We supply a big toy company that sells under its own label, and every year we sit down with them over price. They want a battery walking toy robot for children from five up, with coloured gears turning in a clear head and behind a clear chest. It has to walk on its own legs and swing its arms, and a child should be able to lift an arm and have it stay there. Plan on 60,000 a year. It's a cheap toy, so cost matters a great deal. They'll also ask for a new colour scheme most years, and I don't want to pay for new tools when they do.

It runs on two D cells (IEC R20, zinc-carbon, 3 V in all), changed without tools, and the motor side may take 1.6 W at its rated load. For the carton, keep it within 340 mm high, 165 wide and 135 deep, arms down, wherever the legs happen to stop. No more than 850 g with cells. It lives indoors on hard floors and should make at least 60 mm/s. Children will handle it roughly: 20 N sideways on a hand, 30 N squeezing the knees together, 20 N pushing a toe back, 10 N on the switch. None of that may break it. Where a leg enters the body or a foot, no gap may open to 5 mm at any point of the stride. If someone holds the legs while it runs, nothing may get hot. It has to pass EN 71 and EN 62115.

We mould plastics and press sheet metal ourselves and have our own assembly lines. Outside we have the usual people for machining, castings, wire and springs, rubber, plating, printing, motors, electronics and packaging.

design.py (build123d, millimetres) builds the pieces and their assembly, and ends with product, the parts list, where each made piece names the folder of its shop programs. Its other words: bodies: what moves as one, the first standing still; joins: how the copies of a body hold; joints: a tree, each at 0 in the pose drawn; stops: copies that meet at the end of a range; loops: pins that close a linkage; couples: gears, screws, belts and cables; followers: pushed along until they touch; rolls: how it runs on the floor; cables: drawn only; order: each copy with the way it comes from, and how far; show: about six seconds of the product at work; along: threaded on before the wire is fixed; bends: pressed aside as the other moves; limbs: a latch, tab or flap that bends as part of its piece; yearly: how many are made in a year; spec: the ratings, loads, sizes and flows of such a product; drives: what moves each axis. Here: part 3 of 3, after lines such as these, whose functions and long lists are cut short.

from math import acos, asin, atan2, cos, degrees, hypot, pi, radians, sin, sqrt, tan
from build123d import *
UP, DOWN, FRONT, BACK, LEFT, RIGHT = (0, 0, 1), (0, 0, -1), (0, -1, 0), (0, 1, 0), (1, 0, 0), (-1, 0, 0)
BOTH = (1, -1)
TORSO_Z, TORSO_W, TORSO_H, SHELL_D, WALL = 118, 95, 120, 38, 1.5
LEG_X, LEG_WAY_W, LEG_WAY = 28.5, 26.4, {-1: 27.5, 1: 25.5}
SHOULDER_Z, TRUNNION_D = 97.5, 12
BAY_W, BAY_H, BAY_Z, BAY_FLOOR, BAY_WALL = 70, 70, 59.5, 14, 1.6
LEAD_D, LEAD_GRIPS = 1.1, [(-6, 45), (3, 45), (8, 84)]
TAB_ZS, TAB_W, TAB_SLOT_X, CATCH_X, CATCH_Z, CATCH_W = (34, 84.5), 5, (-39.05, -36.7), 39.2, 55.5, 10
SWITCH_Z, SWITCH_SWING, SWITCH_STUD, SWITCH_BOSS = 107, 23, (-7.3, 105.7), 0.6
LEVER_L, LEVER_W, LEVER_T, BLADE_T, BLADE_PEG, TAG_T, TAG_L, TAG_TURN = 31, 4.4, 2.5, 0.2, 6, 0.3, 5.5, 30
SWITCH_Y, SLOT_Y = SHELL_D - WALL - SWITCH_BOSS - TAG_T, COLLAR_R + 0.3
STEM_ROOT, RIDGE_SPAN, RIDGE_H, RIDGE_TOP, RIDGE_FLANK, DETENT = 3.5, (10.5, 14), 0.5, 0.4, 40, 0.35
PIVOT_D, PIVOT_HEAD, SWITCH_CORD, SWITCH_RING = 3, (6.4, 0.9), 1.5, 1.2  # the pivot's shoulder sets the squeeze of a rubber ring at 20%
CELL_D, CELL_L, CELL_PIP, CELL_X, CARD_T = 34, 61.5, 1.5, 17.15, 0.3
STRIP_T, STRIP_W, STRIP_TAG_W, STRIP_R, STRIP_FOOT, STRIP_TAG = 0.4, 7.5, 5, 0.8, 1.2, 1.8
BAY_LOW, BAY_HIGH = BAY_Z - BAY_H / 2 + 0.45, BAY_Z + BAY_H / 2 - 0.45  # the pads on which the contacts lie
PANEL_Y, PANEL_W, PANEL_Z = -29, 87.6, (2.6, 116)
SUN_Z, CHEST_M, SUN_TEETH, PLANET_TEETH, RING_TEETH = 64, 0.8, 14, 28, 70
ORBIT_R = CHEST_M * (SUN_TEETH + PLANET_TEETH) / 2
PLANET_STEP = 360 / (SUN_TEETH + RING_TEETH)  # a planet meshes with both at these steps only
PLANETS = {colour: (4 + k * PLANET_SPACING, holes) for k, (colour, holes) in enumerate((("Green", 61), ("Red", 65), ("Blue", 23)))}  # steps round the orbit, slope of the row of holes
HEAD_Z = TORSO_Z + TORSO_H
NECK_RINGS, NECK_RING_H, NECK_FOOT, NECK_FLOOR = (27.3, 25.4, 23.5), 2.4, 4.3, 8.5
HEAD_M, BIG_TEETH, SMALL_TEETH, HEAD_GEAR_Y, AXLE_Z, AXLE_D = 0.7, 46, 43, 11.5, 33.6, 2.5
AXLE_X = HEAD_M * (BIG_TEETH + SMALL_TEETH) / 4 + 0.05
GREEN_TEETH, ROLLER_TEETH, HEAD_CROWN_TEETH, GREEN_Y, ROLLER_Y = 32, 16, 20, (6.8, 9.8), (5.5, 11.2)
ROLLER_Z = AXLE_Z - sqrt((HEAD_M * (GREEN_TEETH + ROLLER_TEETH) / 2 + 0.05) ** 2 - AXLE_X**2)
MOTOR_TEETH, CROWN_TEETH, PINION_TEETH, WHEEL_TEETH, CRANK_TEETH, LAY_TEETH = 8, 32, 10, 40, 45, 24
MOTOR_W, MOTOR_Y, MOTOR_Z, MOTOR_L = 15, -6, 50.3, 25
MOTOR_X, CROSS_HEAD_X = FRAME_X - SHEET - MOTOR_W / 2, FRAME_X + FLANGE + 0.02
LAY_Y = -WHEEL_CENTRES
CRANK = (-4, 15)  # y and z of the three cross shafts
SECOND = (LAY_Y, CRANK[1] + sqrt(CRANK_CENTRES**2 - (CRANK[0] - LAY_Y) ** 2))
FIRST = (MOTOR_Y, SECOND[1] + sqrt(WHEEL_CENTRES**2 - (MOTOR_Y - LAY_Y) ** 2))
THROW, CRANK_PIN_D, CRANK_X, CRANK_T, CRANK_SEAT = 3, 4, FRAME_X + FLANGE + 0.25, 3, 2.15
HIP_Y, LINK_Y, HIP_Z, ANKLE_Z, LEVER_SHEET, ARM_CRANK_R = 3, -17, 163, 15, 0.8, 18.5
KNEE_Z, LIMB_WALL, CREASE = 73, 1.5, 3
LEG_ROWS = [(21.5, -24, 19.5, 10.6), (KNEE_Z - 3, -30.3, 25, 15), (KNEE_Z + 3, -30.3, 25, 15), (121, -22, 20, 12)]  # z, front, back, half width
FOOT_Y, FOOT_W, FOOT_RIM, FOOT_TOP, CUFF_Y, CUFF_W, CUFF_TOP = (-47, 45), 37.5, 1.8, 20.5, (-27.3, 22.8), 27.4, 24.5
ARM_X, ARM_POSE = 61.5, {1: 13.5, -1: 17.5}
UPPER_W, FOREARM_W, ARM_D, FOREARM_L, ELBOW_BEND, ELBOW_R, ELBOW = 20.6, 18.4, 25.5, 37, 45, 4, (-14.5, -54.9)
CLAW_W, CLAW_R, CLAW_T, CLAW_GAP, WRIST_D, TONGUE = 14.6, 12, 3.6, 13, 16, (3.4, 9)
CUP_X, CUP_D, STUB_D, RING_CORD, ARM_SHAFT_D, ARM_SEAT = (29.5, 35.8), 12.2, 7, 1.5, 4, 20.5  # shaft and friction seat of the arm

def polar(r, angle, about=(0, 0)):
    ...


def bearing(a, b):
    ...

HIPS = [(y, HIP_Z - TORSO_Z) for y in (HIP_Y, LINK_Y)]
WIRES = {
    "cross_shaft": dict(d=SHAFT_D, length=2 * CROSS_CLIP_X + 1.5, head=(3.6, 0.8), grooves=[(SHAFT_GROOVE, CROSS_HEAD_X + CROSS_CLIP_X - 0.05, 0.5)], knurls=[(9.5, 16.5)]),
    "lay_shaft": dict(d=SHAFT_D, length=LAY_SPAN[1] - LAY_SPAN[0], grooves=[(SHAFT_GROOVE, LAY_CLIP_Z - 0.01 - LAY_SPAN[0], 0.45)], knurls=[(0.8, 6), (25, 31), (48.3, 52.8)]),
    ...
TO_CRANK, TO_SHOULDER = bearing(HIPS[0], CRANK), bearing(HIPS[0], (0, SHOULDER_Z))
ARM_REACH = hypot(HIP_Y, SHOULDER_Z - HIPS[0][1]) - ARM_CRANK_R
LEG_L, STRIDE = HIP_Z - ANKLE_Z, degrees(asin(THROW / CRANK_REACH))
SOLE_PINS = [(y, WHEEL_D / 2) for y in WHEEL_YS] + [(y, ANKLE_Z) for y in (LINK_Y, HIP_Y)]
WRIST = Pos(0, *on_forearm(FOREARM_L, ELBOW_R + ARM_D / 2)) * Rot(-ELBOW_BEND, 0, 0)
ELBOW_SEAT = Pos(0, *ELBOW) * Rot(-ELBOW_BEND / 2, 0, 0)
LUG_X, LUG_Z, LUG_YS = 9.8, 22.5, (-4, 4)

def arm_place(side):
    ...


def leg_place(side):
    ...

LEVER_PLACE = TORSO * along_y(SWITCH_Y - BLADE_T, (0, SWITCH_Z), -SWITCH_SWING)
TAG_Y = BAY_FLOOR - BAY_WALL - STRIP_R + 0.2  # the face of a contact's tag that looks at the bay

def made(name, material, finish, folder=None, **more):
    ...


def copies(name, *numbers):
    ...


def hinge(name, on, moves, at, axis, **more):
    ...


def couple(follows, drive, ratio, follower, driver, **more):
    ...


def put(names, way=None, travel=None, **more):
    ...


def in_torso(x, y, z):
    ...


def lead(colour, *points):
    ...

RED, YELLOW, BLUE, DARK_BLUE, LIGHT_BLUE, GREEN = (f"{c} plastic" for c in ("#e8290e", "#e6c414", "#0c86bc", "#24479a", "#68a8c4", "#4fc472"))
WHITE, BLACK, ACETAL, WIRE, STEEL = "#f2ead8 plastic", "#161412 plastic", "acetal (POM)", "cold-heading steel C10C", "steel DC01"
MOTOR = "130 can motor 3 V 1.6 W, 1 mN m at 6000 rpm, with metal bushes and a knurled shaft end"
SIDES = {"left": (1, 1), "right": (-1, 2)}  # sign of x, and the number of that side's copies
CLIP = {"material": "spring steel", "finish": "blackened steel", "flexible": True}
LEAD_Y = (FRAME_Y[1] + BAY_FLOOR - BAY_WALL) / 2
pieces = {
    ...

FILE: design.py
    **made("Green wheel", "HIPS", GREEN), **made("Head roller", ACETAL, RED), **made("Head crown", ACETAL, RED),
    **made("Gearbox frame", STEEL, "zinc steel"), **made("Motor bracket", STEEL, "zinc steel", set=True),
    **made("Left arm outer", "HIPS", RED), **made("Left arm inner", "HIPS", RED), **made("Right arm outer", "HIPS", RED), **made("Right arm inner", "HIPS", RED),
    **made("Elbow band", "ABS", "chrome"), **made("Claw", "ABS", WHITE),

    **made("Leg half with pegs", "HIPS", RED), **made("Leg half with sockets", "HIPS", RED), **made("Knee band", "ABS", "chrome"),
    **made("Foot shell", "HIPS", BLACK), **made("Tyre", "rubber NR", "black rubber"),
    "Motor": {"bought": MOTOR, "finish": "zinc steel", "material": "steel", "grams": 13},
    "Motor rotor": {"bought": MOTOR, "finish": "steel", "material": "steel", "grams": 5},
    "Motor pinion": {"bought": "brass motor pinion, module 0.5, 8 teeth, 5 long, for a 2 mm shaft", "finish": "brass", "material": "brass", "grams": 0.4},
    "Crank sleeve": {"bought": "brass tubular rivet DIN 7340 A4 x 0.4 x 3", "finish": "brass", "material": "brass", "grams": 0.18},
    "Cell": {"bought": "D cell R20 1.5 V zinc-carbon", "finish": "dark grey paint", "material": "steel", "grams": 90},
    **{f"{name} screw": {"bought": f"TAPPING {size}", "finish": "zinc steel"} for name, size in (("Body", "2.9x9.5"), ("Chest", "2.2x9.5"), ("Frame", "2.9x9.5"), ("Sole", "2.2x6.5"))},
    "Contact rivet": {"bought": "brass half-hollow rivet DIN 6791 2 x 4", "finish": "brass", "material": "brass", "grams": 0.12, "set": True},
    "Fuse": {"bought": "radial PTC resettable fuse 60 V, 0.4 A hold, 0.8 A trip", "finish": "#d8a830 plastic", "material": "tinned copper", "grams": 0.3},
    "Switch ring": {"bought": f"ORING {PIVOT_D}x{SWITCH_CORD}"}, "Friction ring": {"bought": f"ORING {STUB_D}x{RING_CORD}"},
    "Sun washer": {"bought": "NYLON M2"},
    **{f"{name} clip": {"bought": "E-clip JIS B 2805 1.5", **CLIP, "grams": 0.03} for name in ("Lay", "Cross")},
    **{f"{name} clip": {"bought": "E-clip 1/8 inch", **CLIP, "grams": 0.06} for name in ("Hip", "Foot")},
    "Arm clip": {"bought": "DIN6799 3.2"},
}
for name in ("Crown cluster", "Spur cluster", "Crank wheel", "Lay crown", "Pinion", "Spindle wheel", "Crank", "Arm crank", "Hip spacer", "Ankle block", "Ratchet wheel",
             "Shaft bush", "Spindle bush", "Sun bush"):
    pieces |= made(name, ACETAL, "white plastic")
for name in WIRES:
    pieces |= made(name.replace("_", " ").capitalize(), WIRE, "zinc steel")
for name in ("Left leg lever", "Right leg lever", "Parallel link", "Sole frame", "Front pawl", "Rear pawl"):
    pieces |= made(name, STEEL, "zinc steel")

bodies = {
    "torso": ["Back shell-1"],
    "rotor": ["Motor rotor-1", "Motor pinion-1"],
    "crown shaft": ["Cross shaft-1", "Crown cluster-1", "Cross clip-1"],
    "second shaft": ["Cross shaft-2", "Spur cluster-1", "Cross clip-2"],
    "crankshaft": ["Crankshaft-1", "Crank wheel-1", *copies("Crank", 1, 2), *copies("Crank sleeve", 1, 2)],
    "lay shaft": ["Lay shaft-1", *copies("Lay crown", 1, 2), "Lay clip-1", "Pinion-1"],
    "sun": ["Sun shaft-1", "Pinion-2", "Sun gear-1"],
    "orbit": ["Sun washer-1"],
    **{f"{colour.lower()} planet": [f"{colour} planet-1"] for colour in PLANETS},
    "head spindle": ["Head spindle-1", "Spindle wheel-1", "Head crown-1"],
    "head roller": ["Head roller-1"],
    "left head gears": ["Head axle-1", "Green wheel-1", "Dark blue head gear-1", "Red head gear-1"],
    "right head gears": ["Head axle-2", "Yellow head gear-1", "Light blue head gear-1"],
    "switch": ["Switch lever-1", "Switch blade-1"],
}
joints = [
    hinge("crank", "torso", "crankshaft", in_torso(0, *CRANK), LEFT),
    hinge("second shaft", "torso", "second shaft", in_torso(0, *SECOND), LEFT),
    hinge("crown shaft", "torso", "crown shaft", in_torso(0, *FIRST), LEFT),
    hinge("rotor", "torso", "rotor", in_torso(MOTOR_X, MOTOR_Y, MOTOR_Z), UP),
    hinge("lay shaft", "torso", "lay shaft", in_torso(0, LAY_Y, MOTOR_Z), UP),
    hinge("sun", "torso", "sun", in_torso(0, PANEL_Y, SUN_Z), BACK),
    hinge("orbit", "torso", "orbit", in_torso(0, PANEL_Y, SUN_Z), BACK),
    hinge("head spindle", "torso", "head spindle", (0, 0, HEAD_Z + NECK_FLOOR), UP),
    hinge("head roller", "torso", "head roller", (0, sum(ROLLER_Y) / 2, HEAD_Z + ROLLER_Z), BACK),
    hinge("left head gears", "torso", "left head gears", (AXLE_X, 0, HEAD_Z + AXLE_Z), BACK),
    hinge("right head gears", "torso", "right head gears", (-AXLE_X, 0, HEAD_Z + AXLE_Z), BACK),
    hinge("switch", "torso", "switch", in_torso(0, SWITCH_Y, SWITCH_Z), FRONT, range=[0, 2 * SWITCH_SWING], holds_by=["Switch ring-1", "Switch lever-1"]),
]
couples = [
    couple("second shaft", "crank", -CRANK_TEETH / PINION_TEETH, "Spur cluster-1", "Crank wheel-1"),
    couple("crown shaft", "second shaft", -WHEEL_TEETH / PINION_TEETH, "Crown cluster-1", "Spur cluster-1"),
    couple("rotor", "crown shaft", CROWN_TEETH / MOTOR_TEETH, "Motor pinion-1", "Crown cluster-1"),
    couple("lay shaft", "second shaft", -PINION_TEETH / LAY_TEETH, "Lay crown-1", "Spur cluster-1"),
    couple("sun", "lay shaft", -LAY_TEETH / PINION_TEETH, "Pinion-2", "Lay crown-2"),
    couple("orbit", "sun", SUN_TEETH / (SUN_TEETH + RING_TEETH), "Green planet-1", "Sun gear-1", planet=True),
    couple("head spindle", "lay shaft", -PINION_TEETH / WHEEL_TEETH, "Spindle wheel-1", "Pinion-1"),
    couple("head roller", "head spindle", HEAD_CROWN_TEETH / ROLLER_TEETH, "Head roller-1", "Head crown-1"),
    couple("left head gears", "head roller", -ROLLER_TEETH / GREEN_TEETH, "Green wheel-1", "Head roller-1"),
    couple("right head gears", "left head gears", -SMALL_TEETH / BIG_TEETH, "Yellow head gear-1", "Dark blue head gear-1"),
]
for colour, (steps, _) in PLANETS.items():
    name, (x, z) = f"{colour.lower()} planet", polar(ORBIT_R, steps * PLANET_STEP, (0, SUN_Z))
    joints.append(hinge(name, "orbit", name, in_torso(x, PANEL_Y - 5, z), BACK))
    couples.append(couple(name, "orbit", -RING_TEETH / PLANET_TEETH, f"{colour} planet-1", "Ring gear-1", planet=True))

joins = [
    ["Ring gear-1", "Panel-1", "glue"], ["Battery card-1", "Back shell-1", "glue"], ["Battery cover-1", "Back shell-1", "snap"],
    *[[contact, "Back shell-1", "stake"] for contact in copies("Battery contact", 1, 2, 3, 4)],
    ["Motor bracket-1", "Gearbox frame-1", "stake"], *[["Fuse-1", contact, "solder"] for contact in copies("Battery contact", 3, 4)],
    *[[rivet, "Back shell-1", "stake"] for rivet in ("Pivot rivet-1", "Contact rivet-1")],
    ["Head cone-1", "Neck-1", "glue"], ["Head column-1", "Head cone-1", "glue"], ["Dome half-1", "Dome half-2", "glue"],
    *[[half, other, "glue"] for half in copies("Dome half", 1, 2) for other in ("Neck-1", "Knob-1")],
    *[[bodies[body][0], copy, "snap" if " clip" in copy else "press"] for body in ("rotor", "crown shaft", "second shaft", "crankshaft", "lay shaft", "sun", "head spindle", "left head gears", "right head gears")
      for copy in bodies[body][1:] if " sleeve" not in copy],
    *[[bush, "Gearbox frame-1", "press"] for bush in copies("Shaft bush", 1, 2, 3, 4)],
    *[[bush, "Motor bracket-1", "press"] for bush in copies("Shaft bush", 5, 6) + ["Spindle bush-1", "Sun bush-1"]],
    ["Spindle bush-2", "Neck-1", "press"],
]
followers = [{"joint": "detent", "between": ["detent", "Back shell-1"], "toward": 1}]
loops, wheels, limb_groups, limb_steps = [], [], [], []
for side, (s, n) in SIDES.items():
    x, out, pair = s * LEG_X, (s, 0, 0), (2 * n - 1, 2 * n)
    pins, clips, tyres = (copies(name, *range(4 * n - 3, 4 * n + 1)) for name in ("Foot pin", "Foot clip", "Tyre"))
    screws, ratchets = (copies(name, *pair) for name in ("Sole screw", "Ratchet wheel"))
    lever = f"{side.capitalize()} leg lever-1"
    link, knee, shell, sole, block = (f"{name}-{n}" for name in ("Parallel link", "Knee band", "Foot shell", "Sole frame", "Ankle block"))
    halves, pawls = [f"Leg half with pegs-{n}", f"Leg half with sockets-{n}"], [f"Front pawl-{n}", f"Rear pawl-{n}"]
    inner, outer = (f"{side.capitalize()} arm {half}-1" for half in ("inner", "outer"))
    claw, elbow, shaft, arm_crank, ring, arm_clip = (f"{name}-{n}" for name in ("Claw", "Elbow band", "Arm shaft", "Arm crank", "Friction ring", "Arm clip"))
    bodies |= {
        f"{side} leg": [lever, *halves, knee], f"{side} link": [link], f"{side} foot": [sole, shell, *screws, *pins, *clips, block],
        f"{side} arm crank": [arm_crank], f"{side} arm": [inner, outer, claw, elbow, shaft, ring, arm_clip],
    }
    joints += [
        hinge(f"{side} hip", "torso", f"{side} leg", (x, HIP_Y, HIP_Z), LEFT),
        hinge(f"{side} link", "torso", f"{side} link", (x, LINK_Y, HIP_Z), LEFT),
        hinge(f"{side} ankle", f"{side} leg", f"{side} foot", (x, HIP_Y, ANKLE_Z), LEFT),
        hinge(f"{side} shoulder", "torso", f"{side} arm crank", in_torso(s * CUP_X[0], 0, SHOULDER_Z), LEFT),
        hinge(f"{side} arm pose", f"{side} arm crank", f"{side} arm", in_torso(s * CUP_X[1], 0, SHOULDER_Z), LEFT, holds_by=[ring, arm_crank]),
    ]
    loops += [
        {"between": [f"{side} leg", "crankshaft"], "type": "slot", "at": in_torso(x, *polar(s * THROW, TO_CRANK, CRANK)), "axis": list(LEFT), "along": [0, *polar(1, TO_CRANK)]},
        {"between": [f"{side} link", f"{side} foot"], "at": [x, LINK_Y, ANKLE_Z], "axis": list(LEFT)},
        {"between": [f"{side} leg", f"{side} arm crank"], "type": "slot", "at": in_torso(x, *polar(ARM_REACH, TO_SHOULDER, HIPS[0])), "axis": list(LEFT), "along": [0, *polar(1, TO_SHOULDER)]},
    ]
    joins += [[*halves, "glue"], *[[knee, half, "glue"] for half in halves], [inner, outer, "glue"], [elbow, inner, "glue"], [elbow, outer, "glue"], [shaft, inner, "press"], [arm_clip, shaft, "snap"]]
    joins += [[pin, sole, "press"] for pin in pins] + [[clip, pin, "snap"] for clip, pin in zip(clips, pins)]
    joins += [[f"Hip clip-{k}", f"Hip rod-{rod}", "snap"] for rod, k in enumerate(pair, 1)]
    for k, end in enumerate(("front", "rear")):
        wheel, pawl = f"{side} {end} wheel", f"{side} {end} pawl"
        bodies |= {wheel: [ratchets[k], *tyres[2 * k:2 * k + 2]], pawl: [pawls[k]]}
        joints += [hinge(wheel, f"{side} foot", wheel, (x, *SOLE_PINS[k]), LEFT), hinge(pawl, f"{side} foot", pawl, (x, *SOLE_PINS[2 + k]), LEFT, range=[[-8, 0], [0, 3.5]][k])]
        followers.append({"joint": pawl, "between": [pawls[k], ratchets[k]], "toward": BOTH[k]})
        joins += [[tyre, ratchets[k], "press"] for tyre in bodies[wheel][1:]]
        wheels.append([wheel, tyres[2 * k]])
        limb_groups.append({"group": wheel, "steps": [put(ratchets[k]), put(tyres[2 * k], LEFT, 12), put(tyres[2 * k + 1], RIGHT, 12)]})
    elbow_at = (arm_place(s) * ELBOW_SEAT).position
    down_forearm = polar(70, -90 - ELBOW_BEND + ARM_POSE[s])
    limb_groups += [
        {"group": f"{side} leg", "steps": [
            put(sole), *[put(f"@{side} {end} wheel", UP, 30) for end in ("front", "rear")], put(pins[:2], RIGHT, 30),
            put(block, UP, 20), put(pawls, UP, 20), put([lever, link], UP, 20), put(pins[2:], RIGHT, 30), put(clips, UP, 20),
            put(shell, UP, 220), put(screws, DOWN, 15),
            *[put(half, turn={"at": [x, 0, FOOT_TOP / 2], "axis": list(BACK), "angle": 5 * k}, path=[[0, 0, 5], [k * 40, 0, 0]]) for half, k in zip(halves, (-1, 1))],
            put(knee, UP, 150)]},
        {"group": f"{side} arm", "steps": [
            put(inner), put(shaft, out, 45), put(claw, out, 25), put(outer, out, 25), put(ring, (-s, 0, 0), 20),
            put(elbow, turn={"at": list(elbow_at), "axis": list(LEFT), "angle": -ELBOW_BEND / 2}, path=[[0, *down_forearm]])]},
    ]
    limb_steps += [
        put(copies("Hip spacer", *pair), out, 15), put(f"@{side} leg", out, 40), put(copies("Hip clip", *pair), UP, 8),
        put(arm_crank, out, 30), put(f"@{side} arm", out, 45), put(arm_clip, FRONT, 40),
    ]

order = [
    *limb_groups,
    {"group": "motor", "steps": [put(["Motor-1", "Motor rotor-1"]), put("Motor pinion-1", DOWN, 12)]},
    {"group": "bracket", "steps": [
        put("Motor bracket-1"), put("Shaft bush-5", DOWN, 5), put(["Shaft bush-6", "Spindle bush-1"], UP, 5), put("Sun bush-1", FRONT, 5),
        put("Lay crown-2", RIGHT, 30), put("Lay shaft-1", UP, 60), put("Lay clip-1", RIGHT, 25), put("Lay crown-1", DOWN, 20), put("Pinion-1", UP, 12),
        put("Pinion-2", path=[[0, 0, 4], [-30, 0, 0]]), put("Sun shaft-1", FRONT, 20), put("@motor", LEFT, 25)]},
    {"group": "neck", "steps": [put("Neck-1"), put("Spindle bush-2", UP, 8)]},
    {"group": "head", "steps": [
        put("Head column-1"), put("Head roller-1", BACK, 12), put("Green wheel-1", BACK, 12), put(copies("Head axle", 1, 2), FRONT, 35),
        put("Yellow head gear-1", FRONT, 10), put("Dark blue head gear-1", FRONT, 10), put("Light blue head gear-1", BACK, 10), put("Red head gear-1", BACK, 10),
        put("Head cone-1", DOWN, 35), put("Head crown-1", DOWN, 20), put("Dome half-1", FRONT, 50), put("Dome half-2", BACK, 50), put("@neck", DOWN, 15), put("Head spindle-1", DOWN, 60),
        put("Spindle wheel-1", DOWN, 15), put("Knob-1", UP, 20)]},
    {"group": "works", "steps": [
        put("Gearbox frame-1"), put(copies("Shaft bush", 1, 2), LEFT, 5), put(copies("Shaft bush", 3, 4), RIGHT, 5),
        put("@bracket", FRONT, 50), put("Crown cluster-1", DOWN, 45), put("Cross shaft-1", LEFT, 55),
        put("Spur cluster-1", (0, *polar(1, -105)), 35), put("Cross shaft-2", LEFT, 55), put(copies("Cross clip", 1, 2), UP, 6),
        put("Crank wheel-1", path=[[0, *polar(2, bearing(SECOND, CRANK))], [0, 0, -25]]), put("Crankshaft-1", RIGHT, 60),
        put("Crank-1", LEFT, 12), put("Crank-2", RIGHT, 12), put("Crank sleeve-1", LEFT, 6), put("Crank sleeve-2", RIGHT, 6),
        put(copies("Hip rod", 1, 2), LEFT, 70), *limb_steps, put("@head", UP, 60)]},
    {"group": "switch", "steps": [put("Switch lever-1"), put("Switch blade-1", BACK, 6)]},
    put("Back shell-1"), put(copies("Solder tag", 1, 2), FRONT, 45), put("Contact rivet-1", FRONT, 45), put("@switch", UP, 30), put("Switch ring-1", FRONT, 45), put("Pivot rivet-1", FRONT, 45),
    put("Fuse-1", FRONT, 20), put(copies("Battery contact", 1, 2, 3, 4), BACK, 40),
    put("@works", FRONT, 90), put(copies("Frame screw", 1, 2, 3, 4), FRONT, 45), put("Battery card-1", BACK, 35),
    put("Panel-1", FRONT, 40), put(copies("Body screw", 1, 2, 3, 4), BACK, 55), put("Ring gear-1", FRONT, 15), put("Sun washer-1", FRONT, 15), put("Sun gear-1", FRONT, 15),
    *[put(f"{colour} planet-1", FRONT, 15) for colour in PLANETS], put("Chest cover-1", FRONT, 50), put(copies("Chest screw", 1, 2, 3, 4), FRONT, 20),
    put(copies("Cell", 1, 2), BACK, 40),
    put("Battery cover-1", turn={"at": in_torso(TAB_SLOT_X[0] + 0.15, SHELL_D, BAY_Z), "axis": list(UP), "angle": 30}, path=[[0, 30, 0]]),
]

# One rail: two D cells in series give 3 V; the motor draws 0.35 A on a level floor, 0.55 A at its rated load and 1.2 A stalled. There is no board, brake, encoder or sensor.
# The fuse joins the two upper contacts, so it lies between the cells and in every short of the supply. It holds the walking current, passes the rated load for a while,
# and opens on a stall, in which the loop takes 0.85 A; what it may let through for good, under 0.8 A, heats the motor by less than 1.6 W.
# Red lead: plus contact to the tag of the switch's fixed rivet. White lead: the pivot's tag to the motor. Black lead: motor to the minus contact.
TAG_X, TAG_AT, LUG_AT = CELL_X - STRIP_TAG_W / 2, (TAG_Y - STRIP_T / 2, BAY_LOW - 1.7), (MOTOR_X - LUG_X, MOTOR_Z + LUG_Z)
PIVOT_TAG = polar(TAG_L + 1, TAG_TURN - 90, (0, SWITCH_Z))
RED_GRIP, BLACK_GRIP, WHITE_GRIP = ((x, LEAD_Y, z) for x, z in LEAD_GRIPS)
cables = [
    lead("red", ((-TAG_X, *TAG_AT), LEFT), ((-6, LEAD_Y, 34), UP), (RED_GRIP, UP), ((-6, LEAD_Y, 74), UP), ((-6, LEAD_Y - 0.5, 95), UP),
         ((-6.5, 16, 100), BACK), ((SWITCH_STUD[0], SHELL_D - WALL - TAG_T, SWITCH_STUD[1] - TAG_L - 1), BACK)),
    lead("white", ((PIVOT_TAG[0], SWITCH_Y, PIVOT_TAG[1]), FRONT), ((2, 24, 106), FRONT), ((2, 16, 111), UP), ((6, 23, 115), BACK), ((9, 29, 110), DOWN), ((8, 21, 104), FRONT),
         ((7, LEAD_Y - 0.5, 95), DOWN), (WHITE_GRIP, DOWN), ((6, LEAD_Y + 0.4, 73), DOWN), ((4, 6, 68.5), FRONT), ((LUG_AT[0], MOTOR_Y + LUG_YS[1] + 0.2, LUG_AT[1]), FRONT)),
    lead("black", ((LUG_AT[0], MOTOR_Y + LUG_YS[0] + 0.2, LUG_AT[1]), BACK), ((4, -3, 66), BACK), ((3, 5, 64), BACK), ((3, LEAD_Y, 58), DOWN), (BLACK_GRIP, DOWN),
         ((0, LEAD_Y, 23), DOWN), ((-4, 19, 16.5), BACK), ((1, 31, 16), LEFT), ((6, 19, 16.5), FRONT), ((7, LEAD_Y, 20), UP), ((11, LEAD_Y, 24.5), LEFT), ((TAG_X, *TAG_AT), LEFT)),
]

product = {
    "name": "See-Thru Robot, a battery walking toy",
    "yearly": 60000,
    "pieces": pieces,
    "bodies": bodies,
    "joins": joins,
    "joints": joints,
    "stops": [{"joint": "switch", "at": at, "between": ["detent", "Back shell-1"]} for at in (0, 2 * SWITCH_SWING)],
    "loops": loops,
    "couples": couples,
    "followers": followers,
    # The lever's stem yields backward as its ridge rides over the land; the lever also tilts on its rubber ring, and is thrown by about 5 N at its tip
    "limbs": [{"name": "detent", "of": "Switch lever-1", "box": [[-4, STEM_ROOT, -1], [4, LEVER_L + 1, LEVER_T + 1]],
               "at": list((LEVER_PLACE * Pos(0, STEM_ROOT, LEVER_T / 2)).position), "axis": list(LEVER_PLACE.x_axis.direction), "range": [-3, 0]}],
    "bends": [["Switch blade-1", "Contact rivet-1"]],
    # 1 mN m, and 2.7 stalled, through 72:1 and three stages that pass 70% together, less the displays' drag
    "drives": [{"joint": "crank", "by": ["Motor-1", "Motor rotor-1"], "rated": 0.04, "peak": 0.13, "speed": 500}],
    "rolls": {"along": list(FRONT), "wheels": wheels},
    "cables": cables,
    "order": order,
    "show": [
        {"move": {"switch": 2 * SWITCH_SWING}, "seconds": 0.5},
        {"move": {"crank": 1440, "roll": 8 * 2 * LEG_L * sin(radians(STRIDE))}, "seconds": 4, "steady": True},
        {"move": {"switch": 0}, "seconds": 0.4},
        {"move": {"right arm pose": -150}, "seconds": 1.1},
    ],
    "spec": {"size": [147, None, 304], "grams": 700, "volts": 3, "watts": 1.6, "loads": [
        {"on": "Claw-1", "newtons": 20, "way": list(LEFT), "at": list((arm_place(1) * WRIST * Pos(-CLAW_W / 2, CLAW_R - CLAW_T / 2, -CLAW_R)).position)},
        {"on": "Knee band-1", "newtons": 30, "way": list(RIGHT), "at": list((leg_place(1) * Pos(LEG_ROWS[1][3] + 2, 0, KNEE_Z)).position)},
        {"on": "Foot shell-1", "newtons": 20, "way": list(BACK), "at": list((leg_place(1) * Pos(0, FOOT_Y[0], FOOT_RIM + 4)).position)},
        {"joint": "switch", "newtons": 10}]},
}
